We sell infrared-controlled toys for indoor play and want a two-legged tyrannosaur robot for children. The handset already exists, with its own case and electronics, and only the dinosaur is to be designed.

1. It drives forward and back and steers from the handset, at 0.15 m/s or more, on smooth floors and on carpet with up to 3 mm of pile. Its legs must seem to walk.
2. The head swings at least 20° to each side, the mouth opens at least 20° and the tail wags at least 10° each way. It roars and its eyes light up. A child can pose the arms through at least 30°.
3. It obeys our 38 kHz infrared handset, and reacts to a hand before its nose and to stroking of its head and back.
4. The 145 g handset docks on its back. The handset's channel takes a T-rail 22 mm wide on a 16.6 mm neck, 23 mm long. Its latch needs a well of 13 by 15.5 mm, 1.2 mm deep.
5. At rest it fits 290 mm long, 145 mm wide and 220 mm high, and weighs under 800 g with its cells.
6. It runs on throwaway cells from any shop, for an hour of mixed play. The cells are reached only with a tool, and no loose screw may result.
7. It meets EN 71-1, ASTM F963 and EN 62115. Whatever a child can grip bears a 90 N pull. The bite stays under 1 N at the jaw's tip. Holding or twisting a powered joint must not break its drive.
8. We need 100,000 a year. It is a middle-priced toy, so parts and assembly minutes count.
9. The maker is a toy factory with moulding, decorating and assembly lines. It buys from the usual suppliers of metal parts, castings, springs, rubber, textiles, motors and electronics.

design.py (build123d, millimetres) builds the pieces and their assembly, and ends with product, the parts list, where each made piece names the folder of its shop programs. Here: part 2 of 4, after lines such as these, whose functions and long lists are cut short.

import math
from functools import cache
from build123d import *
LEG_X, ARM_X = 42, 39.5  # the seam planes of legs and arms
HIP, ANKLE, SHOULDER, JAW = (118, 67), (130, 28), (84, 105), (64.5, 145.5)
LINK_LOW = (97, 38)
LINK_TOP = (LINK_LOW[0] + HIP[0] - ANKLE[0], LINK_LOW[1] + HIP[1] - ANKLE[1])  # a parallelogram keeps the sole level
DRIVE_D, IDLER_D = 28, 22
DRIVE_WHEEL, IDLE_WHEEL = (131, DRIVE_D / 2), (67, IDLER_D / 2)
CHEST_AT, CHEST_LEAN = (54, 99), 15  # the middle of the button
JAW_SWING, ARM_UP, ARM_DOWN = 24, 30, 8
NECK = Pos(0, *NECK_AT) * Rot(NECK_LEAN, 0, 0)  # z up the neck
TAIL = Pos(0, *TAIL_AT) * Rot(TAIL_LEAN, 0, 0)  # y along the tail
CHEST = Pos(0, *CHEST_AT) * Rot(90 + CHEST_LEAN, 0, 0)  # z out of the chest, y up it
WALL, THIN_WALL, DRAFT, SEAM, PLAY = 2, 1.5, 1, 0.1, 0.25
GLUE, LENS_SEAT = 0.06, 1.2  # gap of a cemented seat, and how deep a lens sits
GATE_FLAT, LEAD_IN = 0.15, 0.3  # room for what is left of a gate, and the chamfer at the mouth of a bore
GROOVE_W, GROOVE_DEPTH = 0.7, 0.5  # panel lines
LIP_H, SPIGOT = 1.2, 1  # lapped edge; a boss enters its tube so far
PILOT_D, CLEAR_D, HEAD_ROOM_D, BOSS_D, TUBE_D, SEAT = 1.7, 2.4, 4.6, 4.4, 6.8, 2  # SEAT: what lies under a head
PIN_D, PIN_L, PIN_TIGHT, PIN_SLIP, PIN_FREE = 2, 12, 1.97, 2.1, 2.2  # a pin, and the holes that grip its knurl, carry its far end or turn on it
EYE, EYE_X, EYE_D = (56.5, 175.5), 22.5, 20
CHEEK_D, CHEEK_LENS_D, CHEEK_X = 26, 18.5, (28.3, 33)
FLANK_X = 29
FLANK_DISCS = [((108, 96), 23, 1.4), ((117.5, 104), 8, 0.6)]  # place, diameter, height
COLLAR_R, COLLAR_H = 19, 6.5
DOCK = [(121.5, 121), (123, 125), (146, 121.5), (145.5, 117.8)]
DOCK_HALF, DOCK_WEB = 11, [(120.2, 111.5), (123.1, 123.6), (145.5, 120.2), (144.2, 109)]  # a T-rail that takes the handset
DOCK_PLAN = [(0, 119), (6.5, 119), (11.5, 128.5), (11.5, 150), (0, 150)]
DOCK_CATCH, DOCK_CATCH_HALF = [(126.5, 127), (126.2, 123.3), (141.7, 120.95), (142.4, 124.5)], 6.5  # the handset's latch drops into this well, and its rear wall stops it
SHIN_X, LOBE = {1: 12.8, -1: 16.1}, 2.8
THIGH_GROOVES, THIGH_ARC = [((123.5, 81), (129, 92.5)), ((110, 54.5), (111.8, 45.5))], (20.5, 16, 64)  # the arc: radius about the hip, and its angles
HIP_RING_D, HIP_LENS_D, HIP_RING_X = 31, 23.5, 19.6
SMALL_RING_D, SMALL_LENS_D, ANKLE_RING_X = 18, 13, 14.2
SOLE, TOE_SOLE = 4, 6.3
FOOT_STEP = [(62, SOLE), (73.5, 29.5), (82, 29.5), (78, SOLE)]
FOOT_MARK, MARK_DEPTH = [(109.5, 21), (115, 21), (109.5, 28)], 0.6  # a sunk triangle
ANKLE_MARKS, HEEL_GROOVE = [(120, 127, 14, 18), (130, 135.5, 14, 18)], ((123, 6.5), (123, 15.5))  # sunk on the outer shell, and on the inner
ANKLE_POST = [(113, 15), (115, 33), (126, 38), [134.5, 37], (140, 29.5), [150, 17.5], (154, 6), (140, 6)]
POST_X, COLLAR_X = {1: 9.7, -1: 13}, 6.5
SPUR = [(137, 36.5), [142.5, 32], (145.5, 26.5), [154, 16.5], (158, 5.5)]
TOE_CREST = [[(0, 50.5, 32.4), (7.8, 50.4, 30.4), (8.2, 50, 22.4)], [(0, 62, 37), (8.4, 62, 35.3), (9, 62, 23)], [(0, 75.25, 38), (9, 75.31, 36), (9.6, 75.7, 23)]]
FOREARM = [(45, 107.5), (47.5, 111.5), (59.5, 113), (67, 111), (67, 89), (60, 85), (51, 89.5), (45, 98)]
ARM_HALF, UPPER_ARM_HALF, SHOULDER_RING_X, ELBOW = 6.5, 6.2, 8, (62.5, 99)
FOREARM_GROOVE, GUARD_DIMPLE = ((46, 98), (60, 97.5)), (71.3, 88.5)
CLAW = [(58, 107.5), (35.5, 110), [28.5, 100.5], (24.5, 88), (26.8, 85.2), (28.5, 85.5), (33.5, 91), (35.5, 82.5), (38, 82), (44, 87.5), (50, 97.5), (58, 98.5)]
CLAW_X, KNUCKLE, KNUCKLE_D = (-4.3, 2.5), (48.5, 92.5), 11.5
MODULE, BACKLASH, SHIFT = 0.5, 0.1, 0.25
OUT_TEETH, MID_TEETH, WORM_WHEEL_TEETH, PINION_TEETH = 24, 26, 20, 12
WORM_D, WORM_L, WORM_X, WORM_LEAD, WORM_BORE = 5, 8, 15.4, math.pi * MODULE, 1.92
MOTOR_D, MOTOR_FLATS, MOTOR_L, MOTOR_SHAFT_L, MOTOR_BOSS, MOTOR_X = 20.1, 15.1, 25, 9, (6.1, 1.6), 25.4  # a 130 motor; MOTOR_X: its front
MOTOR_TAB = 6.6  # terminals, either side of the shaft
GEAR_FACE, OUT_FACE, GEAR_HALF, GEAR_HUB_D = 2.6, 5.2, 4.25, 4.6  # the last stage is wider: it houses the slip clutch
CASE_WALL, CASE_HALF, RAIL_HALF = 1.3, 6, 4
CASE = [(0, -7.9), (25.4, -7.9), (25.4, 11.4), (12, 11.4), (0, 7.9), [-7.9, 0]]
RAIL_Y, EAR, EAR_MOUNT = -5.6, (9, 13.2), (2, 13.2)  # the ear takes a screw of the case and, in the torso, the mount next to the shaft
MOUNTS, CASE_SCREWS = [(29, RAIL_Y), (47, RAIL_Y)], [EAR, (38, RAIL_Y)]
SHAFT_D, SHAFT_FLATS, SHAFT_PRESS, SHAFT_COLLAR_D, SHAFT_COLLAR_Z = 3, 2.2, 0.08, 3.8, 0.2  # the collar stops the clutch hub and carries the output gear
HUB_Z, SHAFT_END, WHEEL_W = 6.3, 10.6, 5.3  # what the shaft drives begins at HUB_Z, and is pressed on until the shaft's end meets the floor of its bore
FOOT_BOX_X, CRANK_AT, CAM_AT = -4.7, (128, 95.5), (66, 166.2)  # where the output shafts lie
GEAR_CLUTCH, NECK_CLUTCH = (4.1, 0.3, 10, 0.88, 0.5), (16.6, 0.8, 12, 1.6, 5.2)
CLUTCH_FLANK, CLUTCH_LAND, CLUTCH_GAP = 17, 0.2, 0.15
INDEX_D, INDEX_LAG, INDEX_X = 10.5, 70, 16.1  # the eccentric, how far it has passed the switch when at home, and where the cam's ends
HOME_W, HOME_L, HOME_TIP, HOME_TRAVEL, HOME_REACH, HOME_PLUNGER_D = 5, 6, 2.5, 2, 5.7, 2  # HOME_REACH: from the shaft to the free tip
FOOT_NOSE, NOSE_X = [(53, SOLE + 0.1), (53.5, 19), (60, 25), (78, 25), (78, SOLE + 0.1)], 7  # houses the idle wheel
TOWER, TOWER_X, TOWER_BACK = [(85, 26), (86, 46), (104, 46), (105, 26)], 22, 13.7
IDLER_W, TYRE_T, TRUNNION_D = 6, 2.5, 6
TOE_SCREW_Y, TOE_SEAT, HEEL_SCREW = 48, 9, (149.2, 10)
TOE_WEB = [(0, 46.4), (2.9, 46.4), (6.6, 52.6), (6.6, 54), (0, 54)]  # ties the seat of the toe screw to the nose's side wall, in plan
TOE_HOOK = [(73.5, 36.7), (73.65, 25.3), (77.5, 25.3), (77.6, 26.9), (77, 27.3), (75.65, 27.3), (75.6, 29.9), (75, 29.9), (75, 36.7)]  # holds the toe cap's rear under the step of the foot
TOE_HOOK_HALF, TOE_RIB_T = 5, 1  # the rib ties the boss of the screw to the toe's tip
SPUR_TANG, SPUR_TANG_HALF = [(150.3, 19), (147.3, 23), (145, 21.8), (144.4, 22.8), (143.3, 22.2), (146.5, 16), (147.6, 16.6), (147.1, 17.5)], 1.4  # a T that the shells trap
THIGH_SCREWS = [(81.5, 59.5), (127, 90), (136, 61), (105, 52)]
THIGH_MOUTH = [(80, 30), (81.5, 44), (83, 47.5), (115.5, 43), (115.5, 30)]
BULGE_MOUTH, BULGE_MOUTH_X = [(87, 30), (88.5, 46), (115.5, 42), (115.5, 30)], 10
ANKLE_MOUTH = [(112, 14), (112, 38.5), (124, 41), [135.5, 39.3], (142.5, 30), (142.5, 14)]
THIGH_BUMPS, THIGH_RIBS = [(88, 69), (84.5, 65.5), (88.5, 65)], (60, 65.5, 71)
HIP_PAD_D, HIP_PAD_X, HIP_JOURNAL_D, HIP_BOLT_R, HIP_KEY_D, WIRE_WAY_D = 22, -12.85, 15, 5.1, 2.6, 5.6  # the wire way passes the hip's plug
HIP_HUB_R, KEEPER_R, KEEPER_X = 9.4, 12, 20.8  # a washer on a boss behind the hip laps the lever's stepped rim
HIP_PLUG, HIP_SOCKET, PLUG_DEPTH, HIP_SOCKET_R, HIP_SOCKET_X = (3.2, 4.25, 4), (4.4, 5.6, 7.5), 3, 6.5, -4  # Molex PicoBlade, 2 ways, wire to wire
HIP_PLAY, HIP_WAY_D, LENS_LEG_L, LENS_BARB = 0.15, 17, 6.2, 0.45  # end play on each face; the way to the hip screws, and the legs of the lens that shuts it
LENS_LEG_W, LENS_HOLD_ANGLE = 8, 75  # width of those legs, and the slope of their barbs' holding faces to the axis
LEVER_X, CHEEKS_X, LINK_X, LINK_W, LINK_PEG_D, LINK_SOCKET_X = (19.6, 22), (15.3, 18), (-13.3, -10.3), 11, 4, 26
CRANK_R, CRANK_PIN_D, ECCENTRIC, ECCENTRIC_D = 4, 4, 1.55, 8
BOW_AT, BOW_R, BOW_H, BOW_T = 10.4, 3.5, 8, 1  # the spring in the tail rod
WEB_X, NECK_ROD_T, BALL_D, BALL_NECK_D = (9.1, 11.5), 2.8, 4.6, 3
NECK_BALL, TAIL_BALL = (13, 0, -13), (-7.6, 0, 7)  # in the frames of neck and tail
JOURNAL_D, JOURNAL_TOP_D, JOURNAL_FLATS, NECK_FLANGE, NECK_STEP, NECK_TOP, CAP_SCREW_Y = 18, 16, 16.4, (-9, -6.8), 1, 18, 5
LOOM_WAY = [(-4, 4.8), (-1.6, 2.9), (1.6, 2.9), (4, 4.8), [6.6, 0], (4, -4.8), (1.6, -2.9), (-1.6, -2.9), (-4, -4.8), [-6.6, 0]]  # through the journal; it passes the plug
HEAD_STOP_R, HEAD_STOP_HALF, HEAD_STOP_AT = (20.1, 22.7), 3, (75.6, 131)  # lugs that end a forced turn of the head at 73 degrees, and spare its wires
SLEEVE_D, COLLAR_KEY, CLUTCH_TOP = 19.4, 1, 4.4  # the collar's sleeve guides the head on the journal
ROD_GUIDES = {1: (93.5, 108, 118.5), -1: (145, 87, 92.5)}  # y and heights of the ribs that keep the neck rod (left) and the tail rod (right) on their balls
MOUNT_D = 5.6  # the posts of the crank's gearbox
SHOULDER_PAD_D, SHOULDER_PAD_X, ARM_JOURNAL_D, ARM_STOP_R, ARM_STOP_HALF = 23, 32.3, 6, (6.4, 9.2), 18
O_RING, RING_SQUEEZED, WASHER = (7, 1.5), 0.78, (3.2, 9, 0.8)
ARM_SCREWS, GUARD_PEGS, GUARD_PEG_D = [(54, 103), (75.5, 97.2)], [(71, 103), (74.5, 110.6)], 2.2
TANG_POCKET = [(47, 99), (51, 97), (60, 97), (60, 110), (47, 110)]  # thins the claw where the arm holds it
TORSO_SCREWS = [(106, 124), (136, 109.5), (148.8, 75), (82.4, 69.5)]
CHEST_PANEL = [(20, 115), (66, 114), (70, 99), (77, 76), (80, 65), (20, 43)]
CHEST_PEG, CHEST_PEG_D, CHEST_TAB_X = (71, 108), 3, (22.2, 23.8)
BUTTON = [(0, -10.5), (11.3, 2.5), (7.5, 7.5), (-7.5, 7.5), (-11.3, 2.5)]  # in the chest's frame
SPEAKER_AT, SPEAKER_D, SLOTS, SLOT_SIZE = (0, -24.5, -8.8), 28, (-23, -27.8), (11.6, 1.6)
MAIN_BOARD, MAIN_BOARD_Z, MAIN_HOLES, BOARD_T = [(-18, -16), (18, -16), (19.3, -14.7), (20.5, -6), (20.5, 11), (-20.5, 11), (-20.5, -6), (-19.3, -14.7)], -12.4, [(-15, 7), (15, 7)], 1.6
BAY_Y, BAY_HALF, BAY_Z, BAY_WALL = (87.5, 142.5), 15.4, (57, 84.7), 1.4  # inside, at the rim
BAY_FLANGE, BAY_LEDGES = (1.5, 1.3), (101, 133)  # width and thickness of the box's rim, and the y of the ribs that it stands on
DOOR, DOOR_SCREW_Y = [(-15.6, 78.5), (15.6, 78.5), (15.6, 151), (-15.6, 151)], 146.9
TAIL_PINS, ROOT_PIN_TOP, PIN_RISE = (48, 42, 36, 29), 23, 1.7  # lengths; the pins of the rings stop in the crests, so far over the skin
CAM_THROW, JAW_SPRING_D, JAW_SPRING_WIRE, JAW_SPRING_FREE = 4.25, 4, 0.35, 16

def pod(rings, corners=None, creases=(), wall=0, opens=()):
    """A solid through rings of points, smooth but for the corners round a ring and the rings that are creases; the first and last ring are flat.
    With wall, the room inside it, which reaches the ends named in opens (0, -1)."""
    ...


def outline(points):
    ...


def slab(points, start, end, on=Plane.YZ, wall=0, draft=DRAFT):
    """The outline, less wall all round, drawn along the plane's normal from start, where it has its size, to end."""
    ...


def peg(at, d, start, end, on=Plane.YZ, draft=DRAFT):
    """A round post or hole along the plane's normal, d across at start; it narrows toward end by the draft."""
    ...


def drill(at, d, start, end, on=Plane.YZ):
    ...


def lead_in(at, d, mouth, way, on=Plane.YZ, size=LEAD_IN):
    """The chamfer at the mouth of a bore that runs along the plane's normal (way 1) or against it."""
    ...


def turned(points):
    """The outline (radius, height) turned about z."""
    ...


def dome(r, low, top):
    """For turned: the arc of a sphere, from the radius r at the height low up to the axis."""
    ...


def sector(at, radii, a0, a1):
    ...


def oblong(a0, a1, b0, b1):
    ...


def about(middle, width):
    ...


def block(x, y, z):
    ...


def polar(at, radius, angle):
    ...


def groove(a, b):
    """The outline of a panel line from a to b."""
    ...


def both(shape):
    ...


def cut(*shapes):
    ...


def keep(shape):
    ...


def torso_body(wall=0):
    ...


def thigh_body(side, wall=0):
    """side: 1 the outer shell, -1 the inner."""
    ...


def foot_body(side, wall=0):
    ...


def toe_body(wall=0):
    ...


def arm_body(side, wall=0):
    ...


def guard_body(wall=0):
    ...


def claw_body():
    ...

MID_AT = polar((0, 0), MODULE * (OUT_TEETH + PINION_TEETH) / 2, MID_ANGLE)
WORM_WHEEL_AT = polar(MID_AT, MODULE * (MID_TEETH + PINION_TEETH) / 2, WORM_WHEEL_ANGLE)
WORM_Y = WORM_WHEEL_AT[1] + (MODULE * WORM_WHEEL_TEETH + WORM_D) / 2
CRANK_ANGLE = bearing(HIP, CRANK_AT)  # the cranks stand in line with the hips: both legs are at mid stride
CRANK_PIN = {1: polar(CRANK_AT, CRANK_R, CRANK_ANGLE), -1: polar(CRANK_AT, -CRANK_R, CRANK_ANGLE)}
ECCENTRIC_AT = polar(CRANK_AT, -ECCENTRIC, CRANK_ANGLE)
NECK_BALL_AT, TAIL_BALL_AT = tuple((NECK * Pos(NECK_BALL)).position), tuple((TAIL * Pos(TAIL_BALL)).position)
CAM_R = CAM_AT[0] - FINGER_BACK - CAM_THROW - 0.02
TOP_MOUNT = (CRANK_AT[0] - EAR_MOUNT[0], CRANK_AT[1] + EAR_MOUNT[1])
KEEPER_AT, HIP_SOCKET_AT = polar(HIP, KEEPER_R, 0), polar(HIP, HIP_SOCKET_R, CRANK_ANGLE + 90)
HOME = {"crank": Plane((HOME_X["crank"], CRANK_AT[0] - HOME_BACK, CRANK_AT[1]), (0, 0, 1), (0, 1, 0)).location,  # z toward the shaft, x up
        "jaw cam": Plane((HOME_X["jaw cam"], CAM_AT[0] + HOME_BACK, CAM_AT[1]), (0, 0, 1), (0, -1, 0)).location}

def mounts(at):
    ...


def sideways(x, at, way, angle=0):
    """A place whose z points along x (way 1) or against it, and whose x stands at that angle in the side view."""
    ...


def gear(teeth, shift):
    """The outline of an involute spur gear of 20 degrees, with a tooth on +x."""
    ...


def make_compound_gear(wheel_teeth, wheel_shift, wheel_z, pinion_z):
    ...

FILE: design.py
def make_worm_wheel():
    return make_compound_gear(WORM_WHEEL_TEETH, 0, (-GEAR_FACE / 2, GEAR_FACE / 2), (GEAR_FACE / 2, GEAR_HALF))


def make_middle_gear():
    return make_compound_gear(MID_TEETH, -SHIFT, (GEAR_HALF - GEAR_FACE + 0.1, GEAR_HALF), (GEAR_FACE / 2 - OUT_FACE, GEAR_HALF - GEAR_FACE + 0.1))


def clutch_outline(clutch, radius, angles, less=0):
    """A circle of that radius with a low V at each of the angles: the notches of a clutch or, a little less, its noses."""
    r, depth, count = clutch[:3]
    tip = r + depth - less
    spread = lambda drop: math.degrees((CLUTCH_LAND / 2 + drop / math.tan(math.radians(CLUTCH_FLANK))) / r)
    points, foot = [], min(spread(tip - radius), 180 / count - 1)
    for a, b in zip(angles, [*angles[1:], angles[0] + 360]):
        points += [polar((0, 0), radius, a - foot), polar((0, 0), tip, a - spread(0)), polar((0, 0), tip, a + spread(0)), polar((0, 0), radius, a + foot), list(polar((0, 0), radius, (a + b) / 2))]
    return points


def clutch_bore(clutch, low, high):
    r, _, count = clutch[:3]
    return slab(clutch_outline(clutch, r, [360 * k / count for k in range(count)]), low, high, Plane.XY, draft=0.55)


def clutch_arms(clutch, spoke, low, high):
    """Two spokes along x, each with two curved arms whose noses lie in the second notch from it."""
    r, _, count, thick, gap = clutch
    out, nose = r - CLUTCH_GAP, 720 / count
    with BuildPart() as arms:
        add(slab(clutch_outline(clutch, out, [nose, 180 - nose, 180 + nose, 360 - nose], 0.03), low, high, Plane.XY, draft=0.55))
        cut(post((0, 0), 2 * (out - thick), low, high, Plane.XY), slab(oblong(-gap, gap, -2 * r, 2 * r), low, high, Plane.XY, draft=-0.55))
        add(slab(oblong(*about(0, 2 * out - thick), *about(0, spoke)), low, high, Plane.XY, draft=0.55))
    return arms.part


def make_output_gear():
    """A cup that turns on the shaft's collar, and drives the hub inside it."""
    low = GEAR_FACE / 2 - OUT_FACE
    with BuildPart() as wheel:
        extrude(Pos(0, 0, low) * gear(OUT_TEETH, -SHIFT), OUT_FACE, (0, 0, 1))
        cut(clutch_bore(GEAR_CLUTCH, low, SHAFT_COLLAR_Z + 0.1), drill((0, 0), SHAFT_COLLAR_D + 0.1, -5, 5, Plane.XY))
    return wheel.part


def make_clutch_hub():
    with BuildPart() as hub:
        add(clutch_arms(GEAR_CLUTCH, 1.4, GEAR_FACE / 2 - OUT_FACE, SHAFT_COLLAR_Z - 0.1))
        add(peg((0, 0), GEAR_HUB_D - 0.05, -GEAR_HALF, SHAFT_COLLAR_Z, Plane.XY, 0.55))
        cut(drill((0, 0), SHAFT_D - SHAFT_PRESS, -5, 5, Plane.XY), lead_in((0, 0), SHAFT_D - SHAFT_PRESS, SHAFT_COLLAR_Z, -1, Plane.XY, 0.2))
    return hub.part


def make_worm():
    """One start, right hand; its groove crosses +x at z = 0. The motor's shaft stops on the floor of its bore."""
    r, flank = WORM_D / 2, math.tan(math.radians(20))
    gap = lambda radius: WORM_LEAD / 4 + BACKLASH / 5 + (radius - r) * flank
    low, high = r - 1.2 * MODULE, r + MODULE + 0.1
    groove = Solid.sweep(Plane.XZ * outline([(low, -gap(low)), (high, -gap(high)), (high, gap(high)), (low, gap(low))]), Wire([Edge.make_helix(WORM_LEAD, WORM_LEAD, r)]), is_frenet=True)
    with BuildPart() as worm:
        add(Rot(0, 0, 90) * drill((0, 0), WORM_D + 2 * MODULE, 0, WORM_L, Plane.XY))
        cut(*(Pos(0, 0, k * WORM_LEAD) * groove for k in range(-1, 6)))
        cut(drill((0, 0), WORM_BORE, MOTOR_X - MOTOR_SHAFT_L - WORM_X, WORM_L + 1, Plane.XY), lead_in((0, 0), WORM_BORE, WORM_L, -1, Plane.XY, 0.2))
    return worm.part


def motor_room():
    return oblong(MOTOR_X - 0.15, MOTOR_X + MOTOR_L + 0.15, WORM_Y - MOTOR_FLATS / 2 - 0.15, WORM_Y + MOTOR_FLATS / 2 + 0.15)


def make_case_half(side):
    """side: -1 the case, which grips the pins and the screws; 1 its cover."""
    room = motor_room()
    deep, floor = MOTOR_D / 2 + 0.1, GEAR_HALF + PLAY
    with BuildPart() as case:
        add(slab(CASE, 0, side * CASE_HALF, Plane.XY))
        add(slab(room, 0, side * (deep + CASE_WALL), Plane.XY, -CASE_WALL, 0.6))
        add(slab(oblong(MOTOR_X - 2, MOUNTS[1][0] + 3, CASE[0][1] + 0.02, 0), 0, side * RAIL_HALF, Plane.XY, draft=0.6))
        add(slab([(EAR_MOUNT[0] - 2.8, 7), (EAR[0] + 3.5, 9.7), (EAR[0] + 2.3, EAR[1]), list(polar(EAR, 2.3, 45)), polar(EAR, 2.3, 90), polar(EAR_MOUNT, 2.3, 90), list(polar(EAR_MOUNT, 2.3, 135)), polar(EAR_MOUNT, 2.3, 180)],
                 0, side * RAIL_HALF, Plane.XY))
        cut(slab(CASE, 0, side * floor, Plane.XY, CASE_WALL - 0.15, 0.8), slab(room, 0, side * deep, Plane.XY, draft=0.6))
        cut(drill((WORM_Y, 0), MOTOR_BOSS[0] + 0.1, MOTOR_X - 2, MOTOR_X + 1))  # centres the motor
        cut(slab(oblong(MOTOR_X + MOTOR_L - 1, MOTOR_X + MOTOR_L + 3, WORM_Y - 3.4, WORM_Y + 3.4), 0, side * (MOTOR_TAB + 1.5), Plane.XY))  # for the terminals
        if side > 0:
            add(peg((-3.4, 0), 2, floor + 0.2, GEAR_FACE / 2 + PLAY, Plane.XY))  # keeps the output gear in line
        else:
            add([peg(at, BOSS_D - 0.1, 0.5 - RAIL_HALF, -CASE_HALF, Plane.XY) for at in CASE_SCREWS])
        for at, d in (((0, 0), SHAFT_D + 0.2), *((at, PIN_TIGHT if side < 0 else PIN_SLIP) for at in (MID_AT, WORM_WHEEL_AT))):
            cut(drill(at, d, -7, 7, Plane.XY), lead_in(at, d, side * floor, side, Plane.XY, 0.15))
        cut(*(post(at, CLEAR_D, 0, side * 5, Plane.XY) for at in (*MOUNTS, EAR_MOUNT)))
        cut(*(post(at, PILOT_D - 0.05 if side < 0 else CLEAR_D, 0, side * 7, Plane.XY) for at in CASE_SCREWS))
    return case.part


def make_gear_case():
    return make_case_half(-1)


def make_gear_cover():
    return make_case_half(1)


def shaft_profile(low, high):
    r, collar, point = SHAFT_D / 2, SHAFT_COLLAR_D / 2, 0.45
    return [(0, low), (r - point, low), (r, low + point), (r, SHAFT_COLLAR_Z), (collar, SHAFT_COLLAR_Z), (collar, GEAR_HALF), (r, GEAR_HALF), (r, high - point), (r - point, high), (0, high)]


def shaft_flats(low, high):
    """From where to where the ends that stand out of the case have two flats."""
    return [sorted((math.copysign(HUB_Z - 0.1, end), end)) for end in (low, high) if abs(end) > HUB_Z]


def make_shaft(low, high):
    """It is knurled under the clutch hub, and drawn plain"""
    with BuildPart() as shaft:
        add(turned(shaft_profile(low, high)))
        cut(*(block((-2, 2), sorted((way * SHAFT_FLATS / 2, way * 2)), z) for z in shaft_flats(low, high) for way in (1, -1)))
    return shaft.part


def make_short_shaft():
    return make_shaft(-SHAFT_END, CASE_HALF)


def make_right_shaft():
    return make_shaft(-CASE_HALF, SHAFT_END)


def make_crank_shaft():
    return make_shaft(-SHAFT_END, SHAFT_END)


# What the gearboxes drive


def shaft_seat(mouth):
    """The blind bore for a shaft's end, along z from its mouth; its flats clock the piece."""
    d, flats, floor = SHAFT_D - SHAFT_PRESS, SHAFT_FLATS - SHAFT_PRESS, mouth + SHAFT_END - HUB_Z
    return [drill((0, 0), d, mouth - 1, floor, Plane.XY) & block((-2, 2), about(0, flats), (mouth - 1, floor)), lead_in((0, 0), d, mouth, 1, Plane.XY)]


def disc_wheel(r, width, hub, bore, bead=0):
    """Hub, web and rim, with draft each way from the middle."""
    half = [(bore / 2, width / 2), (hub, width / 2), (hub + 0.1, 0.9), (r - 1.9, 0.9), (r - 1.8, width / 2), (r - 0.05, width / 2), *([(r - 0.01, 0.9), (r + bead, 0.5)] if bead else [])]
    return turned([*half, (r + bead + 0.01, 0), *((a, -b) for a, b in half[::-1])])


def make_drive_wheel():
    with BuildPart() as wheel:
        add(disc_wheel(DRIVE_D / 2 - TYRE_T, WHEEL_W, 3.5, 0, 0.7))
        cut(*shaft_seat(-WHEEL_W / 2))
    return wheel.part


def make_tyre():
    r, w, seat = DRIVE_D / 2, WHEEL_W / 2, (DRIVE_D / 2 - TYRE_T) * 0.975  # it is stretched onto its rim
    with BuildPart() as tyre:
        add(turned([(seat, w), (r - 0.7, w), (r, w - 0.7), (r, 0.7 - w), (r - 0.7, -w), (seat, -w), (seat + 0.02, -0.95), (seat + 0.8, -0.55), (seat + 0.8, 0.55), (seat + 0.02, 0.95)]))
    return tyre.part


def make_idle_wheel():
    with BuildPart() as wheel:
        add(disc_wheel(IDLER_D / 2 - 0.01, IDLER_W, 2.8, PIN_FREE))
    return wheel.part


def make_crank():
    """z outward along the shaft. The pin swings a leg, and on the left the neck; on the right the eccentric swings the tail, and the web works the home switch."""
    with BuildPart() as crank:
        add(peg((ECCENTRIC, 0), INDEX_D, *WEB_X, Plane.XY))
        add(drill((ECCENTRIC, 0), ECCENTRIC_D, HUB_Z, WEB_X[0], Plane.XY))
        add(peg((CRANK_R, 0), CRANK_PIN_D + 0.15, WEB_X[1], CHEEKS_X[1], Plane.XY, 0.55))
        chamfer(crank.edges().group_by(Axis.Z)[-1], 0.4)
        cut(*shaft_seat(HUB_Z))
    return crank.part


def bar(length, r0, r1, waist):
    """The outline of a link from the origin along +x, with round ends."""
    foot = lambda r: math.sqrt(r * r - waist * waist)
    return [(foot(r0), -waist), (length - foot(r1), -waist), [length + r1, 0], (length - foot(r1), waist), (foot(r0), waist), [-r0, 0]]


def make_neck_rod():
    """z is the robot's x. The ball of the neck journal slides in the far eye, and a rib of the left shell keeps the eye over it."""
    length, x = math.dist(CRANK_PIN[1], NECK_BALL_AT[1:]), WEB_X[1] + PLAY
    with BuildPart() as rod:
        add(slab(bar(length, 3.9, 3.8, 2), x, x + NECK_ROD_T, Plane.XY))
        add(peg((length, 0), 7.3, x + 1, x - 1.45, Plane.XY))
        cut(peg((0, 0), CRANK_PIN_D + 0.4, x - 1, x + 3, Plane.XY, 0.55), drill((length, 0), BALL_D + 0.2, x - 2, x + 3, Plane.XY))
    return rod.part


def make_tail_rod():
    """Its bow is a spring of 0.4 N/mm: it wags the tail, and gives when a hand holds it. A rib of the right shell keeps the far eye over its ball."""
    length, faces = math.dist(ECCENTRIC_AT, TAIL_BALL_AT[1:]), (-WEB_X[0] + 0.2, -HUB_Z - 0.1)
    arch = lambda r, low: [(BOW_AT + r, low), (BOW_AT + r, BOW_H), [BOW_AT, BOW_H + r], (BOW_AT - r, BOW_H), (BOW_AT - r, low)]
    with BuildPart() as rod:
        add(slab(bar(length, ECCENTRIC_D / 2 + 1.7, 3.9, 1.2), *faces, Plane.XY, draft=0))
        add(slab(arch(BOW_R + BOW_T / 2, 0), *faces, Plane.XY, draft=0))
        add(drill((length, 0), 7.6, faces[1], faces[1] + 0.8, Plane.XY))
        cut(slab(arch(BOW_R - BOW_T / 2, -2), -10, 0, Plane.XY, draft=0))
        cut(drill((0, 0), ECCENTRIC_D + PLAY, -10, 0, Plane.XY), drill((length, 0), BALL_D + 0.2, -10, 0, Plane.XY))
    return rod.part


def ball_end(at, root):
    """A ball on a neck that runs along x from root."""
    r, n, way = BALL_D / 2, BALL_NECK_D / 2, math.copysign(1, at[0] - root)
    shape = turned([(0, -abs(at[0] - root)), (n, -abs(at[0] - root)), (n, -math.sqrt(r * r - n * n)), [r, 0], (0, r)])
    return Plane(at, (0, 0, 1), (way, 0, 0)) * shape


def make_hip_lever():
    """z outward from the middle of the torso, x toward the crank. Its hollow journal turns in a greased sleeve of the shell, and carries the thigh and the motor's wires."""
    reach, top = math.dist(HIP, CRANK_AT), LEG_X + HIP_PAD_X
    near, far, slot = reach - CRANK_R - 0.4, reach + CRANK_R + 0.4, CRANK_PIN_D / 2 + 0.17
    way_of_pin = [(near, -slot), (far, -slot), [far + slot, 0], (far, slot), (near, slot), [near - slot, 0]]
    with BuildPart() as lever:
        add(slab([(8, -5), (far + 1, -4.3), [far + 3.7, 0], (far + 1, 4.3), (8, 5), [-HIP_HUB_R, 0]], *LEVER_X, Plane.XY))
        add(peg((0, 0), HIP_JOURNAL_D, LEVER_X[1], top, Plane.XY))
        chamfer(lever.edges().group_by(Axis.Z)[-1], 0.3)
        add(slab(oblong(near - 0.8, far + 0.8, -4.2, 4.2), LEVER_X[0], CHEEKS_X[0], Plane.XY))  # cheeks that take the crank's pin near its root
        cut(slab(way_of_pin, 23, CHEEKS_X[0] - 0.1, Plane.XY, 0.12, -0.55), slab(way_of_pin, CHEEKS_X[0] - 0.1, CHEEKS_X[0] + 0.7, Plane.XY, -0.7, 45))
        cut(peg((0, 0), WIRE_WAY_D + 0.2, LEVER_X[0] - 0.1, top + 0.1, Plane.XY, 0.6))
        for way in (1, -1):
            cut(pilot((way * HIP_BOLT_R, 0), top + 0.1, 19, Plane.XY), peg((0, way * HIP_BOLT_R), HIP_KEY_D + 0.15, top + 0.1, 19, Plane.XY, 0.6))
        cut(*(peg(polar((0, 0), HIP_BOLT_R, a), 2, top + 0.1, LEVER_X[1] + 0.6, Plane.XY, 0.6) for a in range(45, 360, 90)))  # even out the wall
        cut(Pos(0, 0, LEVER_X[0]) * turned([(0, -0.1), (6.3, -0.1), (6.1, 1.8), (0, 1.8)]))  # room for the wires to turn
        for way in (1, -1):  # the steps for the keeper's washer, of the left lever and of the right
            cut(slab(sector((0, 0), (KEEPER_R - WASHER[1] / 2 - PLAY, KEEPER_R), *about(way * CRANK_ANGLE, 70)), LEVER_X[0] - 0.1, KEEPER_X, Plane.XY, draft=0))
    return lever.part


def make_leg_link():
    """z toward the middle of the robot, from the leg's seam plane; x from the foot's pivot to the torso's."""
    length, (far, near) = math.dist(LINK_LOW, LINK_TOP), (-x for x in LINK_X)
    with BuildPart() as link:
        add(slab(bar(length, LINK_W / 2 + 0.3, LINK_W / 2 + 0.3, LINK_W / 2), far, near, Plane.XY))
        for x, shoulder, end in ((0, TOWER_X - WALL - PLAY, TOWER_X + 1.2), (length, LEG_X - LINK_SOCKET_X - PLAY, LEG_X - LINK_SOCKET_X + 4.5)):
            add(peg((x, 0), 6.8, far, shoulder, Plane.XY))
            add(peg((x, 0), LINK_PEG_D, shoulder, end, Plane.XY, 0.6))
            chamfer(link.edges().filter_by(lambda e: abs(e.center().Z - end) < 0.01), 0.5)
            cut(peg((x, 0), 3.4, near - 0.1, shoulder - 1.6, Plane.XY))
    return link.part

def make_neck_journal():
    r, (low, high) = JOURNAL_D / 2, NECK_FLANGE
    with BuildPart() as journal:
        add(slab([(r + 0.2, 0), [7, 8], (0, 12), [-7, 8], (-r - 0.2, 0), [-7, -8], (0, -12), [7, -8]], low, high, Plane.XY))
        add(peg((0, 0), JOURNAL_D + 0.08, high, CLUTCH_TOP, Plane.XY, 0.55))
        add(peg((0, 0), JOURNAL_TOP_D, CLUTCH_TOP, NECK_TOP, Plane.XY, 0.55))
        chamfer(journal.edges().group_by(Axis.Z)[-1], LEAD_IN)
        cut(*both(slab(oblong(JOURNAL_FLATS / 2, 12, -8, 8), NECK_STEP, NECK_TOP, Plane.XY, draft=-0.55)))  # flats for the clutch spring
        add(slab(oblong(r - 2, r + 0.1, -3, 3), low + 0.01, NECK_BALL[2] - 2.2, Plane.XY, draft=0.6))
        add(ball_end(NECK_BALL, r - 1))
        cut(slab(LOOM_WAY, low - 0.1, NECK_TOP + 0.1, Plane.XY, draft=0.55))
        cut(*(pilot((0, way * CAP_SCREW_Y), NECK_TOP + 0.1, NECK_TOP - 12, Plane.XY) for way in (1, -1)))
        cut(*(peg((0, way * (CAP_SCREW_Y + 1)), 3, low - 0.1, CLUTCH_TOP - 2, Plane.XY) for way in (1, -1)))
    return journal.part


def make_clutch_spring():
    """It turns with the journal and clicks in the collar's rim; its hub bears the head on the torso."""
    with BuildPart() as spring:
        add(clutch_arms(NECK_CLUTCH, 3, NECK_STEP, CLUTCH_TOP - 0.2))
        add(peg((0, 0), JOURNAL_D + 2 * WALL, NECK_STEP, CLUTCH_TOP, Plane.XY))
        cut(peg((0, 0), JOURNAL_D + 0.1, 0, COLLAR_H, Plane.XY, 0.55) & slab(oblong(*about(0, JOURNAL_FLATS + 0.1), -10, 10), 0, COLLAR_H, Plane.XY, draft=0.55))
    return spring.part


def collar_keys(more=0):
    """Two ridges clock the collar under the palate; in the neck's frame."""
    return both(slab([(-COLLAR_KEY - 0.5, COLLAR_H - 0.5), (COLLAR_KEY + 0.5, COLLAR_H - 0.5), (0.2, COLLAR_H + COLLAR_KEY - 0.2), (-0.2, COLLAR_H + COLLAR_KEY - 0.2)], 12 - 8 * more, 17 + 8 * more, wall=-more, draft=0))


def make_neck_collar():
    r, top = COLLAR_R, COLLAR_H
    with BuildPart() as collar:
        add(turned([(0, NECK_STEP), (r + 0.5, NECK_STEP), (r + 0.4, 2.4), (r - 0.3, 3), (r - 0.5, top), (0, top)]))
        add(peg((0, 0), SLEEVE_D, top, NECK_TOP - PLAY, Plane.XY, 0.55))
        add(collar_keys())
        cut(clutch_bore(NECK_CLUTCH, NECK_STEP, CLUTCH_TOP + 0.05))
        cut(peg((0, 0), JOURNAL_TOP_D + 0.2, CLUTCH_TOP, NECK_TOP, Plane.XY, 0.55), lead_in((0, 0), JOURNAL_TOP_D + 0.2, CLUTCH_TOP + 0.05, 1, Plane.XY))
    return collar.part


def make_spring_cap():
    """It keeps the collar down over the clutch spring."""
    with BuildPart() as cap:
        add(peg((0, 0), SLEEVE_D, 0, WALL, Plane.XY))
        cut(slab([(-4.2, -2.4), (4.2, -2.4), [6.6, 0], (4.2, 2.4), (-4.2, 2.4), [-6.6, 0]], -1, 3, Plane.XY, draft=0))
        cut(*(drill((0, way * CAP_SCREW_Y), CLEAR_D, -1, 3, Plane.XY) for way in (1, -1)))
    return cap.part


def make_jaw_cam():
    """Greased. The eccentric on its outer face works the home switch."""
    index, end, hub = polar((0, 0), ECCENTRIC, INDEX_LAG), INDEX_X - HUB_Z, 6
    with BuildPart() as cam:
        add(peg((CAM_THROW, 0), 2 * CAM_R + 0.04, WHEEL_W, 0, Plane.XY, 0.55))
        add(peg(index, INDEX_D + 0.06, WHEEL_W, end, Plane.XY, 0.55))
        cut(peg((CAM_THROW, 0), 2 * CAM_R - 3.6, -0.1, WHEEL_W - THIN_WALL, Plane.XY) - post((0, 0), hub, -1, 7, Plane.XY))
        cut(peg(index, INDEX_D - 2 * THIN_WALL, end + 0.1, WHEEL_W + 0.3, Plane.XY), *shaft_seat(0))
    return cam.part


# What the shells share


def mirrored(left):
    with BuildPart() as right:
        add(left)
        mirror(about=Plane.YZ, mode=Mode.REPLACE)
    return right.part


def post(at, d, start, end, on=Plane.YZ):
    """A boss that is d across at its free end, start, and widens toward the wall."""
    return peg(at, d, start, end, on, -0.6)


def pilot(at, start, end, on=Plane.YZ):
    """The hole in which a screw cuts its thread."""
    return peg(at, PILOT_D + 0.05, start, end, on, 0.55)


def screw_tubes(places, side, start=0):
    """For the shell that the screws enter: the tubes, and the holes in them."""
    tubes = [post(at, TUBE_D, start, side * 34) for at in places]
    holes = [shape for at in places for shape in (drill(at, BOSS_D + 0.15, start - side, start + side * SPIGOT), drill(at, CLEAR_D, start, side * 34),
                                                  post(at, HEAD_ROOM_D, start + side * (SPIGOT + SEAT), side * 34))]
    return tubes, holes


def screw_bosses(places, side, body, start=0):
    """For the other shell: the bosses, their ends that enter the tubes, and the pilot holes, cored down to the wall."""
    bosses = [post(at, BOSS_D, start, side * 34) for at in places]
    ends = [drill(at, BOSS_D - 0.04, start + side * 0.5, start - side * SPIGOT) for at in places]
    holes = [pilot(at, start - side * (SPIGOT + 0.1), side * min(abs(skin_x(body, at, side)) - 1.6, 13)) for at in places]
    return bosses, ends, holes


def skin_x(body, at, side=1):
    """How far out the body reaches there."""
    return side * max(side * point.X for point, _ in body.find_intersection_points(Axis((0, *at), (1, 0, 0))))


def bumps(body, places):
    return [Pos(skin_x(body, at) - 0.7, *at) * Solid.make_sphere(1.6) for at in places]


def seam_slab(body, depth):
    """The body's section in the seam plane, drawn along x."""
    section = max((f for f in body.faces() if f.bounding_box().size.X < 0.01 and abs(f.center().X) < 0.01), key=lambda f: f.area)
    return Solid.extrude(section, (depth, 0, 0))


def lens_ring(at, d, lens_d, x0, x1):
    """A rounded ring with a seat for a lens."""
    r, seat, high = d / 2, lens_d / 2 + GLUE, x1 - x0
    edge = min(1.6, r - seat - 0.8)
    return sideways(x0, at, 1) * turned([(0, 0), (r + 0.03 * high, 0), (r, high - edge), [r - 0.33 * edge, high - 0.27 * edge], (r - edge, high), (seat, high), (seat, high - LENS_SEAT), (0, high - LENS_SEAT)])


def make_lens(d, high, *rings):
    """A domed cap; rings: the radii of the ribs that show through it."""
    r = d / 2
    with BuildPart() as lens:
        add(turned([(0, 0), (r, 0), *dome(r, 1.1, high)]))
        cut(turned([(0, 0), (r - 1.2, 0), *dome(r - 1.2, 0.2, high - 1.2)]).cut(*(turned(oblong(rib - 0.6, rib + 0.6, 0.1, high)) for rib in rings)))
        split(bisect_by=Plane.YZ.offset(r - GATE_FLAT), keep=Keep.BOTTOM)
    return lens.part


def make_eye_lens():
    return make_lens(EYE_D, 4.6, 7)


def make_cheek_lens():
    return make_lens(CHEEK_LENS_D, 2.6, 3)


def make_hip_lens():
    """Two barbed legs hold it over the hip's screws and plug, and bear a child's pull; a screwdriver in the notch under it levers it off."""
    r, barb, low = HIP_WAY_D / 2 - 0.1, HIP_WAY_D / 2 + LENS_BARB, -LENS_LEG_L - 0.05
    crest = low - (barb - r + 0.05) / math.tan(math.radians(LENS_HOLD_ANGLE))
    leg = [(r - 1.15, 1.1), (r + 2.4, 0.9), (r + 2.4, 0), (r - 0.05, 0), (r - 0.05, low), (barb, crest), (barb, low - 0.7), (r - 0.1, low - 1.9), (r - 1, low - 1.9)]
    with BuildPart() as lens:
        add(make_lens(HIP_LENS_D, 3, 3, r - 0.6))
        add((turned(leg) & block(about(0, LENS_LEG_W), (-12, 12), (-10, 1))).solids())
    return lens.part


def make_small_lens():
    return make_lens(SMALL_LENS_D, 2.4, 2.5)


# Feet


def foot_bores():
    rail = FOOT_BOX_X - RAIL_HALF
    return [post(at, HEAD_ROOM_D, rail - SEAT, -30) for at in mounts(DRIVE_WHEEL)]


def foot_mouths(side):
    """The slots for the wheels and the toe cap's hook, and on the inner side the way of the link."""
    idler = slab(oblong(IDLE_WHEEL[0] - 10.5, IDLE_WHEEL[0] + 10.5, 0, SOLE + 2.6), 0, side * (IDLER_W / 2 + 0.6))
    (step_y, step_z), half = FOOT_STEP[1], side * (TOE_HOOK_HALF + PLAY)
    notch = slab(oblong(60, TOE_HOOK[5][0] + SEAM, FOOT_NOSE[2][1], 40), 0, half) & slab(oblong(step_y - 3, 80, 20, step_z + 1), 0, 2 * half, draft=4)
    if side > 0:
        return [idler, notch, slab(oblong(DRIVE_WHEEL[0] - 13, DRIVE_WHEEL[0] + 13, 0, SOLE + 2.6), 0, POST_X[1] - WALL - 0.1)]
    return [idler, notch, slab(oblong(TOWER[0][0] - 0.4, TOWER[3][0] + 1, 29.4, 50), 0, -TOWER_BACK)]


def make_foot_shell(side):
    rail, long = FOOT_BOX_X + side * RAIL_HALF, mounts(DRIVE_WHEEL)  # two long screws pass the gearbox's rail
    axle = post(IDLE_WHEEL, 5.5, side * (IDLER_W / 2 + PLAY), side * 24)
    with BuildPart() as shell:
        add(foot_body(side))
        if side > 0:
            posts, ends, holes = screw_bosses([HEEL_SCREW], side, foot_body(side))
            posts += [post(at, BOSS_D, 0, 30) for at in long] + [slab(oblong(y - 1.3, y + 1.3, SOLE, z), 0, 30, draft=-0.6) for y, z in long]
            ends += [drill(at, BOSS_D - 0.04, 0.5, rail) for at in long]
            holes += [pilot(at, rail - 0.1, 12) for at in long]
        else:
            posts, holes = screw_tubes([HEEL_SCREW], side)
            posts, ends = posts + [post(at, TUBE_D - 0.4, rail, -30) for at in long], []
            holes += foot_bores() + [drill(at, CLEAR_D, 0, -30) for at in long]
        cut(foot_body(side, WALL).cut(axle, *posts))
        add(ends + [drill(ANKLE, TRUNNION_D, side * (POST_X[side] - 1), side * (SHIN_X[side] + 0.1))])
        add(split(Pos(0, TOE_SCREW_Y, 0) * Rot(0, 0, 90) * turned(oblong(0, TUBE_D / 2, SOLE + 0.3, TOE_SEAT)), Plane.YZ, Keep.TOP if side > 0 else Keep.BOTTOM, mode=Mode.PRIVATE))
        add(slab(oblong(TOE_SCREW_Y - 2, FOOT_NOSE[0][0] + 2, SOLE + 0.5, TOE_SEAT - 0.3), 0, side * NOSE_X) & slab([(side * x, y) for x, y in TOE_WEB], SOLE, TOE_SEAT, Plane.XY, draft=0))
        cut(*holes, drill((0, TOE_SCREW_Y), HEAD_ROOM_D, 0, TOE_SEAT - SEAT, Plane.XY), drill((0, TOE_SCREW_Y), CLEAR_D, 0, 12, Plane.XY))
        cut(drill(IDLE_WHEEL, PIN_TIGHT if side < 0 else PIN_SLIP, 0, side * (PIN_L / 2 + 0.1)), peg(ANKLE, 2.8, 0, side * (SHIN_X[side] - 1.5)))
        cut(*foot_mouths(side), slab(SPUR_TANG, 0, side * (SPUR_TANG_HALF + 0.05), wall=-0.1))
        if side > 0:
            cut(*(slab(mark, 20, 11) - foot_body(side, MARK_DEPTH) for mark in (FOOT_MARK, *(oblong(*ends) for ends in ANKLE_MARKS))))
        else:
            cut(drill(LINK_LOW, LINK_PEG_D + PLAY, -15, -30), slab(groove(*HEEL_GROOVE), -20, -13, draft=0) - foot_body(side, GROOVE_DEPTH))
    return shell.part


@cache
def make_left_foot_outer():
    return make_foot_shell(1)


@cache
def make_left_foot_inner():
    return make_foot_shell(-1)


def make_right_foot_outer():
    return mirrored(make_left_foot_outer())


def make_right_foot_inner():
    return mirrored(make_left_foot_inner())


def behind_toes(more=0):
    """The foot's slanted front, on which the toe cap lies."""
    (y0, z0), (y1, z1) = FOOT_STEP[:2]
    back = [(y0 - (y1 - y0) / (z1 - z0) * z0, 0), (y1, z1), (TOE_CREST[-1][0][1] + 1, z1), (90, z1 + 4), (90, 0)]
    return slab(back, -25, 25, wall=-SEAM - more, draft=0)


def make_toe_cap():
    """It slides on from the front until its hook is under the step, and one screw holds it there."""
    rib = slab(oblong(*about(0, TOE_RIB_T), 36, TOE_SCREW_Y), TOE_SEAT + 0.5, 34, Plane.XY, draft=-0.55)
    with BuildPart() as cap:
        add(toe_body())
        cut(toe_body(THIN_WALL).cut(post((0, TOE_SCREW_Y), BOSS_D, TOE_SEAT, 34, Plane.XY), rib))
        cut(behind_toes(), block((-25, 25), (TOE_CREST[-1][0][1] + 0.3, 90), (0, 40)), pilot((0, TOE_SCREW_Y), TOE_SEAT - 0.1, 20, Plane.XY))
        add(slab(TOE_HOOK, -10, 10, draft=0) & slab(oblong(-TOE_HOOK_HALF, TOE_HOOK_HALF, 70, 80), 25, 40, Plane.XY, draft=-0.6))
    return cap.part


def make_heel_spur():
    heel = [ANKLE_POST[6], ANKLE_POST[5], ANKLE_POST[4], [ANKLE_POST[3][0], ANKLE_POST[3][1]], ANKLE_POST[2]]
    with BuildPart() as spur:
        for side in (1, -1):
            add(slab(SPUR + [(150, 6.2), (134, 30)], 0, side * 4.5, draft=8))
        cut(*both(slab([*heel, (120, 6)], 0, 6, wall=-0.05, draft=-1)))
        for side in (1, -1):
            add(slab(SPUR_TANG, 0, side * SPUR_TANG_HALF))
    return spur.part


# Thighs


def hip_pattern(turn):
    return [polar(HIP, way * HIP_BOLT_R, CRANK_ANGLE + turn) for way in (1, -1)]


def thigh_mouth(side):
    """The opening through which the foot's collar and ankle post stand."""
    return [slab(THIGH_MOUTH, -2 * side, side * (COLLAR_X + 0.5)), *([slab(BULGE_MOUTH, 0, BULGE_MOUTH_X)] if side > 0 else []), slab(ANKLE_MOUTH, -2 * side, side * (SHIN_X[side] - LOBE + 0.02))]


def socket_holder():
    """It stands on the inner shell, behind the hip lens, and the leads leave it by a slot."""
    place, (deep, wide, _), top = sideways(0, HIP_SOCKET_AT, 1, CRANK_ANGLE + 90), HIP_SOCKET, HIP_SOCKET_X + 3
    seat = oblong(*about(0, deep), *about(0, wide))
    with BuildPart() as holder:
        add(slab(seat, top, HIP_PAD_X + 1, Plane.XY, -1.05, -0.55))
        cut(slab(seat, HIP_SOCKET_X, top + 1, Plane.XY, -GLUE, 0), slab(oblong(-1.2, deep, *about(0, 3.2)), top + 1, HIP_PAD_X + WALL + 1.5, Plane.XY, draft=0.55))
    return place * holder.part


def make_thigh_shell(side):
    body = thigh_body(side)
    with BuildPart() as shell:
        add(body)
        add(slab([(75.6, 50), (79, 51), (81.5, 45.6), (77.5, 45.6)], 0, side * 5.5, draft=8))  # knee pad
        if side > 0:
            posts, ends, holes = screw_bosses(THIGH_SCREWS, side, body)
            lines = [*(groove(*ends) for ends in THIGH_GROOVES), sector(HIP, about(THIGH_ARC[0], GROOVE_W), *THIGH_ARC[1:])]
            cut(*(slab(line, 20, 10, draft=0) - thigh_body(side, GROOVE_DEPTH) for line in lines))
            add(lens_ring(HIP, HIP_RING_D, HIP_LENS_D, 15.5, HIP_RING_X))
            add(lens_ring(ANKLE, SMALL_RING_D, SMALL_LENS_D, SHIN_X[1] - 1, ANKLE_RING_X))
            add(bumps(body, THIGH_BUMPS))
            add([slab(oblong(135.5, 144.3 + 0.25 * (z - THIGH_RIBS[0]), z - 0.8, z + 0.8), 0, 16.6 - 0.002 * z) & slab([(0, 130), (17.5, 130), (17, 136), (14.5, 141.5), (8.5, 147.5), (0, 148)], 50, 80, Plane.XY, draft=0) for z in THIGH_RIBS])
            posts += [post(HIP, HIP_WAY_D + 2.6, HIP_RING_X - LENS_SEAT - LENS_LEG_L, 22)]
            holes += [post(HIP, HIP_WAY_D, HIP_RING_X - LENS_SEAT - LENS_LEG_L - 0.1, 22), slab(oblong(*about(HIP[0], 4), *about(HIP[1] - HIP_LENS_D / 2, 2)), HIP_RING_X + 1, HIP_RING_X - LENS_SEAT - 0.6)]  # the notch for a blade
            add(seam_slab(thigh_body(side, WALL / 2 + 0.05), -LIP_H) - seam_slab(thigh_body(side, WALL), -LIP_H))
        else:
            (posts, holes), ends = screw_tubes(THIGH_SCREWS, side), [socket_holder()]
            add([drill(at, HIP_KEY_D, HIP_PAD_X + 0.5, HIP_PAD_X - 2.5) for at in hip_pattern(90)])
            holes += [drill(HIP, WIRE_WAY_D, -8, -14), *(drill(at, CLEAR_D, -8, -14) for at in hip_pattern(0))]
            cut(seam_slab(thigh_body(1, WALL / 2 - 0.05), -LIP_H - 0.2))
        cut(thigh_body(side, WALL).cut(*posts))
        add(ends)
        cut(*holes, *thigh_mouth(side), drill(ANKLE, TRUNNION_D + PLAY, 0, side * 20))
    return shell.part


@cache
def make_left_thigh_outer():
    return make_thigh_shell(1)


@cache
def make_left_thigh_inner():
    return make_thigh_shell(-1)


def make_right_thigh_outer():
    return mirrored(make_left_thigh_outer())


def make_right_thigh_inner():
    return mirrored(make_left_thigh_inner())


# Arms


def claw_room(side):
    reach = CLAW_X[side > 0] + side * SEAM
    return [slab(CLAW, -side * 0.01, reach, wall=-0.25, draft=0.6), peg(KNUCKLE, KNUCKLE_D + 0.5, -side * 0.01, reach + (side > 0), draft=0.6)]


def make_arm_shell(side):
    body = arm_body(side)
    with BuildPart() as shell:
        add(body)
        cut(slab(groove(*FOREARM_GROOVE), side * 11, side * 4, draft=0) - arm_body(side, GROOVE_DEPTH))
        if side > 0:
            posts, ends, holes = screw_bosses(ARM_SCREWS, side, body)
            add(lens_ring(SHOULDER, SMALL_RING_D, SMALL_LENS_D, UPPER_ARM_HALF - 1, SHOULDER_RING_X))
            add(sideways(6, ELBOW, 1) * turned([(0, 0), (4.3, 0), *dome(4.2, 3.2, 4.7)]))
            holes += [drill(at, GUARD_PEG_D + 2 * GLUE, 3, 12) for at in GUARD_PEGS]
        else:
            (posts, holes), ends = screw_tubes(ARM_SCREWS, side), []
            inside = SHOULDER_PAD_X - WALL - ARM_X
            posts += [post(SHOULDER, BOSS_D, -1, -8)]
            add(sideways(0.6 - ARM_HALF, ELBOW, -1) * turned([(0, 0), (4.3, 0), *dome(4.2, 0.7, 1.8)]))
            add(drill(SHOULDER, ARM_JOURNAL_D, -UPPER_ARM_HALF + 0.5, inside))
            add([slab(sector(SHOULDER, ARM_STOP_R, a - ARM_STOP_HALF, a + ARM_STOP_HALF), -UPPER_ARM_HALF + 0.5, inside + 0.2, draft=0) for a in (0, 180)])
            holes += [drill(SHOULDER, PILOT_D, 0, inside - 1)]
        cut(arm_body(side, THIN_WALL).cut(*posts))
        if ends:
            add(ends)
        tang, knuckle = claw_room(side)
        cut(*holes, tang.cut(*(post(at, (BOSS_D if side > 0 else TUBE_D) + 0.02, -side * 2, side * 8) for at in ARM_SCREWS)), knuckle)
    return shell.part


@cache
def make_left_arm_outer():
    return make_arm_shell(1)


@cache
def make_left_arm_inner():
    return make_arm_shell(-1)


def make_right_arm_outer():
    return mirrored(make_left_arm_outer())


def make_right_arm_inner():
    return mirrored(make_left_arm_inner())


def under_guard(more=0):
    """What the arm takes from under the guard."""
    gap = GLUE + more
    return [slab([(50, 111.8), (60, 113.3), (68, 112), (82, 116.5), (91, 114.8), (104, 104), (104, 75), (50, 75)], -7, UPPER_ARM_HALF + gap, wall=-more - 0.2),
            slab(oblong(55, FOREARM[3][0] + 0.2, 80, 112), 0, 13, wall=-more), peg(SHOULDER, SMALL_RING_D + 0.5 + 2 * more, 0, SHOULDER_RING_X + 1.4 + more)]


@cache
def make_left_guard():
    with BuildPart() as guard:
        add(guard_body())
        cut(guard_body(THIN_WALL).cut(*(post(at, GUARD_PEG_D + 0.02, 0, 14) for at in GUARD_PEGS)), *under_guard())
        cut(Pos(skin_x(guard_body(), GUARD_DIMPLE) + 1.6, *GUARD_DIMPLE) * Solid.make_sphere(2))
        add([drill(at, GUARD_PEG_D, UPPER_ARM_HALF + 0.5, UPPER_ARM_HALF - 2) for at in GUARD_PEGS])
    return guard.part


def make_right_guard():
    return mirrored(make_left_guard())


@cache
def make_left_claw():
    with BuildPart() as claw:
        add(claw_body())
        cut(slab([(44, 107.6), (36, 108.4), [30, 100], (26.5, 88.3), (27.5, 87.3), (34.4, 94.5), (37, 84), (43, 89), (44, 97)], CLAW_X[0] - 0.1, -1.8, draft=3))  # sunk inner face
        cut(pod([[(-2, 42.5, 106), (-2, 37.5, 106.8), (-2, 33, 100.5), (-2, 32, 95), (-2, 42.5, 98)], [(2.5, 42, 104.5), (2.5, 39, 105), (2.5, 36.5, 101.5), (2.5, 35.5, 98.5), (2.5, 42, 100.5)]]))
        cut(peg(KNUCKLE, KNUCKLE_D - 4, CLAW_X[0] - 0.1, 0.5), slab(TANG_POCKET, CLAW_X[0] - 0.1, 0.05))
        cut(drill(ARM_SCREWS[0], BOSS_D + 0.25, -1, 4))  # the arm's boss holds the tang
        cut(peg(KNUCKLE, 6.5, CLAW_X[1] + 1.1, CLAW_X[1] + 0.2, draft=20))
    return claw.part


def make_right_claw():
    return mirrored(make_left_claw())


# Torso


def chest_region(less=0):
    with BuildPart() as region:
        add(both(slab(CHEST_PANEL, 0, 36, wall=less, draft=0.6)))
    return region.part


def bay_body(more=0):
    out = BAY_WALL + more
    return slab(oblong(-BAY_HALF, BAY_HALF, *BAY_Y), BAY_Z[0], BAY_Z[1] + out, Plane.XY, -out, 0.55)


def tail_mouth():
    """The opening in which the tail's root swings."""
    half = [(0, 18.75), (9.3, 18.85), (14.2, 7.5), (13.9, -11.5), (7.6, -22.7), (0, -23)]
    return TAIL * slab([*half, *((-x, z) for x, z in half[-2:0:-1])], 4, -12, Plane.XZ, draft=0)


def door_mouth():
    return slab(oblong(DOOR[0][1], DOOR[2][1], 30, BAY_Z[0] + 1), 0, DOOR[1][0], draft=0.6)


def neck_mouth():
    return NECK * drill((0, 0), JOURNAL_D + 0.35, -8, 3, Plane.XY)


def dock_catch():
    return slab(DOCK_CATCH, 0, DOCK_CATCH_HALF)


def switch_seat(root):
    """The seat of a home switch, in the switch's frame: a channel that rises along x from root, with a ledge in it."""
    half, on = HOME_W / 2 + GLUE, Plane.YZ
    channel = [(-half - 1.2, -1.4), (half + 1.2, -1.4), (half + 1.2, 1.2), (half + 0.05, 1.2), (half + 0.05, -GLUE), (-half - 0.05, -GLUE), (-half - 0.05, 1.2), (-half - 1.2, 1.2)]
    return [slab(channel, 1.5, root, on, draft=-0.55), slab(oblong(-0.7, 0.7, -0.5, 3), -half, root, on, draft=-0.55)]


def make_torso_shell(side):
    """Both are drawn as left shells; side says which it will be."""
    half = lambda wall=0: torso_body(wall) & block((0, 50), (0, 200), (0, 200))
    swings = [sector(SHOULDER, (ARM_STOP_R[0] - PLAY, ARM_STOP_R[1] + PLAY), a - ARM_STOP_HALF - ARM_UP, a + ARM_STOP_HALF + ARM_DOWN) for a in (0, 180)]
    ribs = [NECK * slab(oblong(-14, 14, NECK_FLANGE[1] + PLAY, NECK_FLANGE[1] + 1.6), 0, 34, draft=-0.55),  # the neck's lower bearing
            TAIL * slab(oblong(-3, 3, 18.4, 34), 0, 34, draft=-0.55), TAIL * slab(oblong(-3, 3, -34, -22.8), 0, 34, draft=-0.55),  # sockets of the tail's pin
            post(LINK_TOP, 7.5, LINK_SOCKET_X - 6, 34), post(CHEST_PEG, CHEST_PEG_D - 0.1, CHEST_TAB_X[0] - 1, 34),
            *(post((y, BAY_Z[1] + BAY_WALL), 4.2, BAY_HALF - 2, 34) - bay_body(0.06) for y in (BAY_Y[0] - BAY_WALL, BAY_Y[1] + BAY_WALL)),  # the battery box is held down
            *(slab(oblong(*about(y, 1.3), 40, BAY_Z[0] - 0.1), DOOR[1][0] + 0.1, 34, draft=-0.55) for y in BAY_LEDGES),  # and up
            peg(HIP, HIP_JOURNAL_D + 3.4, LEVER_X[1] + HIP_PLAY, 34, draft=-DRAFT), post(KEEPER_AT, BOSS_D, KEEPER_X - HIP_PLAY, 34),
            slab(oblong(HIP[0] + HIP_JOURNAL_D / 2, KEEPER_AT[0], *about(HIP[1], 3.6)), LEVER_X[1] + HIP_PLAY + 0.2, 34, draft=-0.55)]
    y, low, high = ROD_GUIDES[side]
    guide = slab(oblong(*about(y, 1.5), low, high), WEB_X[1] + NECK_ROD_T + 2 * PLAY if side > 0 else WEB_X[0] + 0.05, 34, draft=-0.55)
    with BuildPart() as shell:
        add(half())
        add((slab(DOCK, 0, DOCK_HALF) & slab(DOCK_PLAN, 110, 130, Plane.XY, draft=0)) - dock_catch())
        add([peg(at, d, FLANK_X - 1, FLANK_X + high, draft=10) for at, d, high in FLANK_DISCS])
        add(NECK * slab(oblong(*HEAD_STOP_R, -3.5, COLLAR_H - 1), 0, HEAD_STOP_HALF))
        add(peg(LINK_TOP, 7.8, 20, LINK_SOCKET_X))
        if side > 0:
            posts, ends, holes = screw_bosses(TORSO_SCREWS, 1, torso_body())
            posts += [post(TOP_MOUNT, MOUNT_D, RAIL_HALF, 34)]
            holes += [pilot(TOP_MOUNT, RAIL_HALF - 0.1, 18)]
            add(seam_slab(half(WALL / 2 + 0.05), -LIP_H).cut(seam_slab(half(WALL), -LIP_H),  # no lip at the tail, the neck and the thin fin
                                                                 TAIL * block((-2, 1), (-3, 20), (-32, 26)), NECK * block((-2, 1), (-19.5, 19.5), (-4, 3)), block((-2, 1), (DOCK[0][0], 170), (105, 130))))
        else:
            (posts, holes), ends = screw_tubes(TORSO_SCREWS, 1), []
            posts += [post(at, MOUNT_D, RAIL_HALF, 34) for at in mounts(CRANK_AT)] + [post(TOP_MOUNT, TUBE_D, RAIL_HALF, 34)]
            posts += [(HOME["crank"] * Rot(0, 0, 90) * rib).mirror(Plane.YZ) for rib in switch_seat(-22)]
            holes += [pilot(at, RAIL_HALF - 0.1, 18) for at in mounts(CRANK_AT)] + [drill(TOP_MOUNT, CLEAR_D, 0, 34), post(TOP_MOUNT, HEAD_ROOM_D, RAIL_HALF + SEAT, 34)]
            cut(seam_slab(half(WALL / 2 - 0.05), LIP_H + 0.2))
        cut(half(WALL).cut(*ribs, *posts, guide))
        if ends:
            add(ends)
        cut(*holes, chest_region(), tail_mouth().cut(*posts, *ends, guide), *both(door_mouth()), pilot(KEEPER_AT, KEEPER_X - 1, FLANK_X - 1.4))
        cut(neck_mouth(), TAIL * drill((0, 0), PIN_FREE, pin_span(0)[0] - 0.1, ROOT_PIN_TOP + 0.1, Plane.XY))
        cut(peg(HIP, HIP_JOURNAL_D + PLAY, LEVER_X[1], 34), lead_in(HIP, HIP_JOURNAL_D + PLAY, LEVER_X[1] + HIP_PLAY, 1), drill(SHOULDER, ARM_JOURNAL_D + PLAY, 28, 34))
        cut(drill(LINK_TOP, LINK_PEG_D + PLAY, 15, 34), lead_in(LINK_TOP, LINK_PEG_D + PLAY, LINK_SOCKET_X, -1, size=0.5))
        cut(drill(SHOULDER, O_RING[0] + 2 * O_RING[1] + 0.8, ARM_X - UPPER_ARM_HALF - O_RING[1] * RING_SQUEEZED, 34))
        cut(*(slab(swing, 30, 34, wall=0.01, draft=-0.6) for swing in swings))
    return shell.part


def make_left_torso():
    return make_torso_shell(1)


def make_right_torso():
    return mirrored(make_torso_shell(-1))


def in_chest(shape):
    return CHEST.inverse() * shape

def make_chest_panel():
    x, y, z = SPEAKER_AT
    seat = Pos(x, y, z) * turned([(SPEAKER_D / 2 - 1.8, 0), (SPEAKER_D / 2 + GLUE, 0), (SPEAKER_D / 2 + GLUE, -1.4), (SPEAKER_D / 2 + 1.1, -1.4), (SPEAKER_D / 2 + 1.3, 12), (SPEAKER_D / 2 - 2, 12)])
    root = polar(CHEST_PEG, 16, 180 + CHEST_LEAN)
    tab = [polar(CHEST_PEG, 3, 90 + CHEST_LEAN), list(polar(CHEST_PEG, 3, CHEST_LEAN)), polar(CHEST_PEG, 3, CHEST_LEAN - 90), polar(root, 3.3, CHEST_LEAN - 90), polar(root, 3.3, CHEST_LEAN + 90)]
    with BuildPart() as panel:
        add(in_chest(torso_body()))
        cut(in_chest(torso_body(WALL)).cut(seat, *(post(at, BOSS_D, MAIN_BOARD_Z, 2, Plane.XY) for at in MAIN_HOLES)))
        keep(in_chest(chest_region(SEAM)))
        split(bisect_by=Plane.ZX.offset(panel.part.bounding_box().min.Y + 1.5 * GATE_FLAT))
        tabs = in_chest(slab(tab, *CHEST_TAB_X, draft=0)) & slab(oblong(*CHEST_TAB_X, -5, 15), -2, -24, Plane.XY, draft=0.55) & in_chest(torso_body(WALL / 2))
        add(both(tabs))
        cut(in_chest(drill(CHEST_PEG, CHEST_PEG_D + 0.1, -25, 25)))
        cut(*(pilot(at, MAIN_BOARD_Z - 0.1, MAIN_BOARD_Z + 6.3, Plane.XY) for at in MAIN_HOLES))
        cut(slab(BUTTON, 3, -9, Plane.XY, -0.15, -1), slab(BUTTON, 3, -12, Plane.XY, -1.6, -1) & in_chest(torso_body(WALL)))
        with BuildSketch(Plane.XY.offset(3)):
            with Locations(*((0, y) for y in SLOTS)):
                SlotOverall(*SLOT_SIZE)
        extrude(amount=-9, mode=Mode.SUBTRACT)
    return panel.part
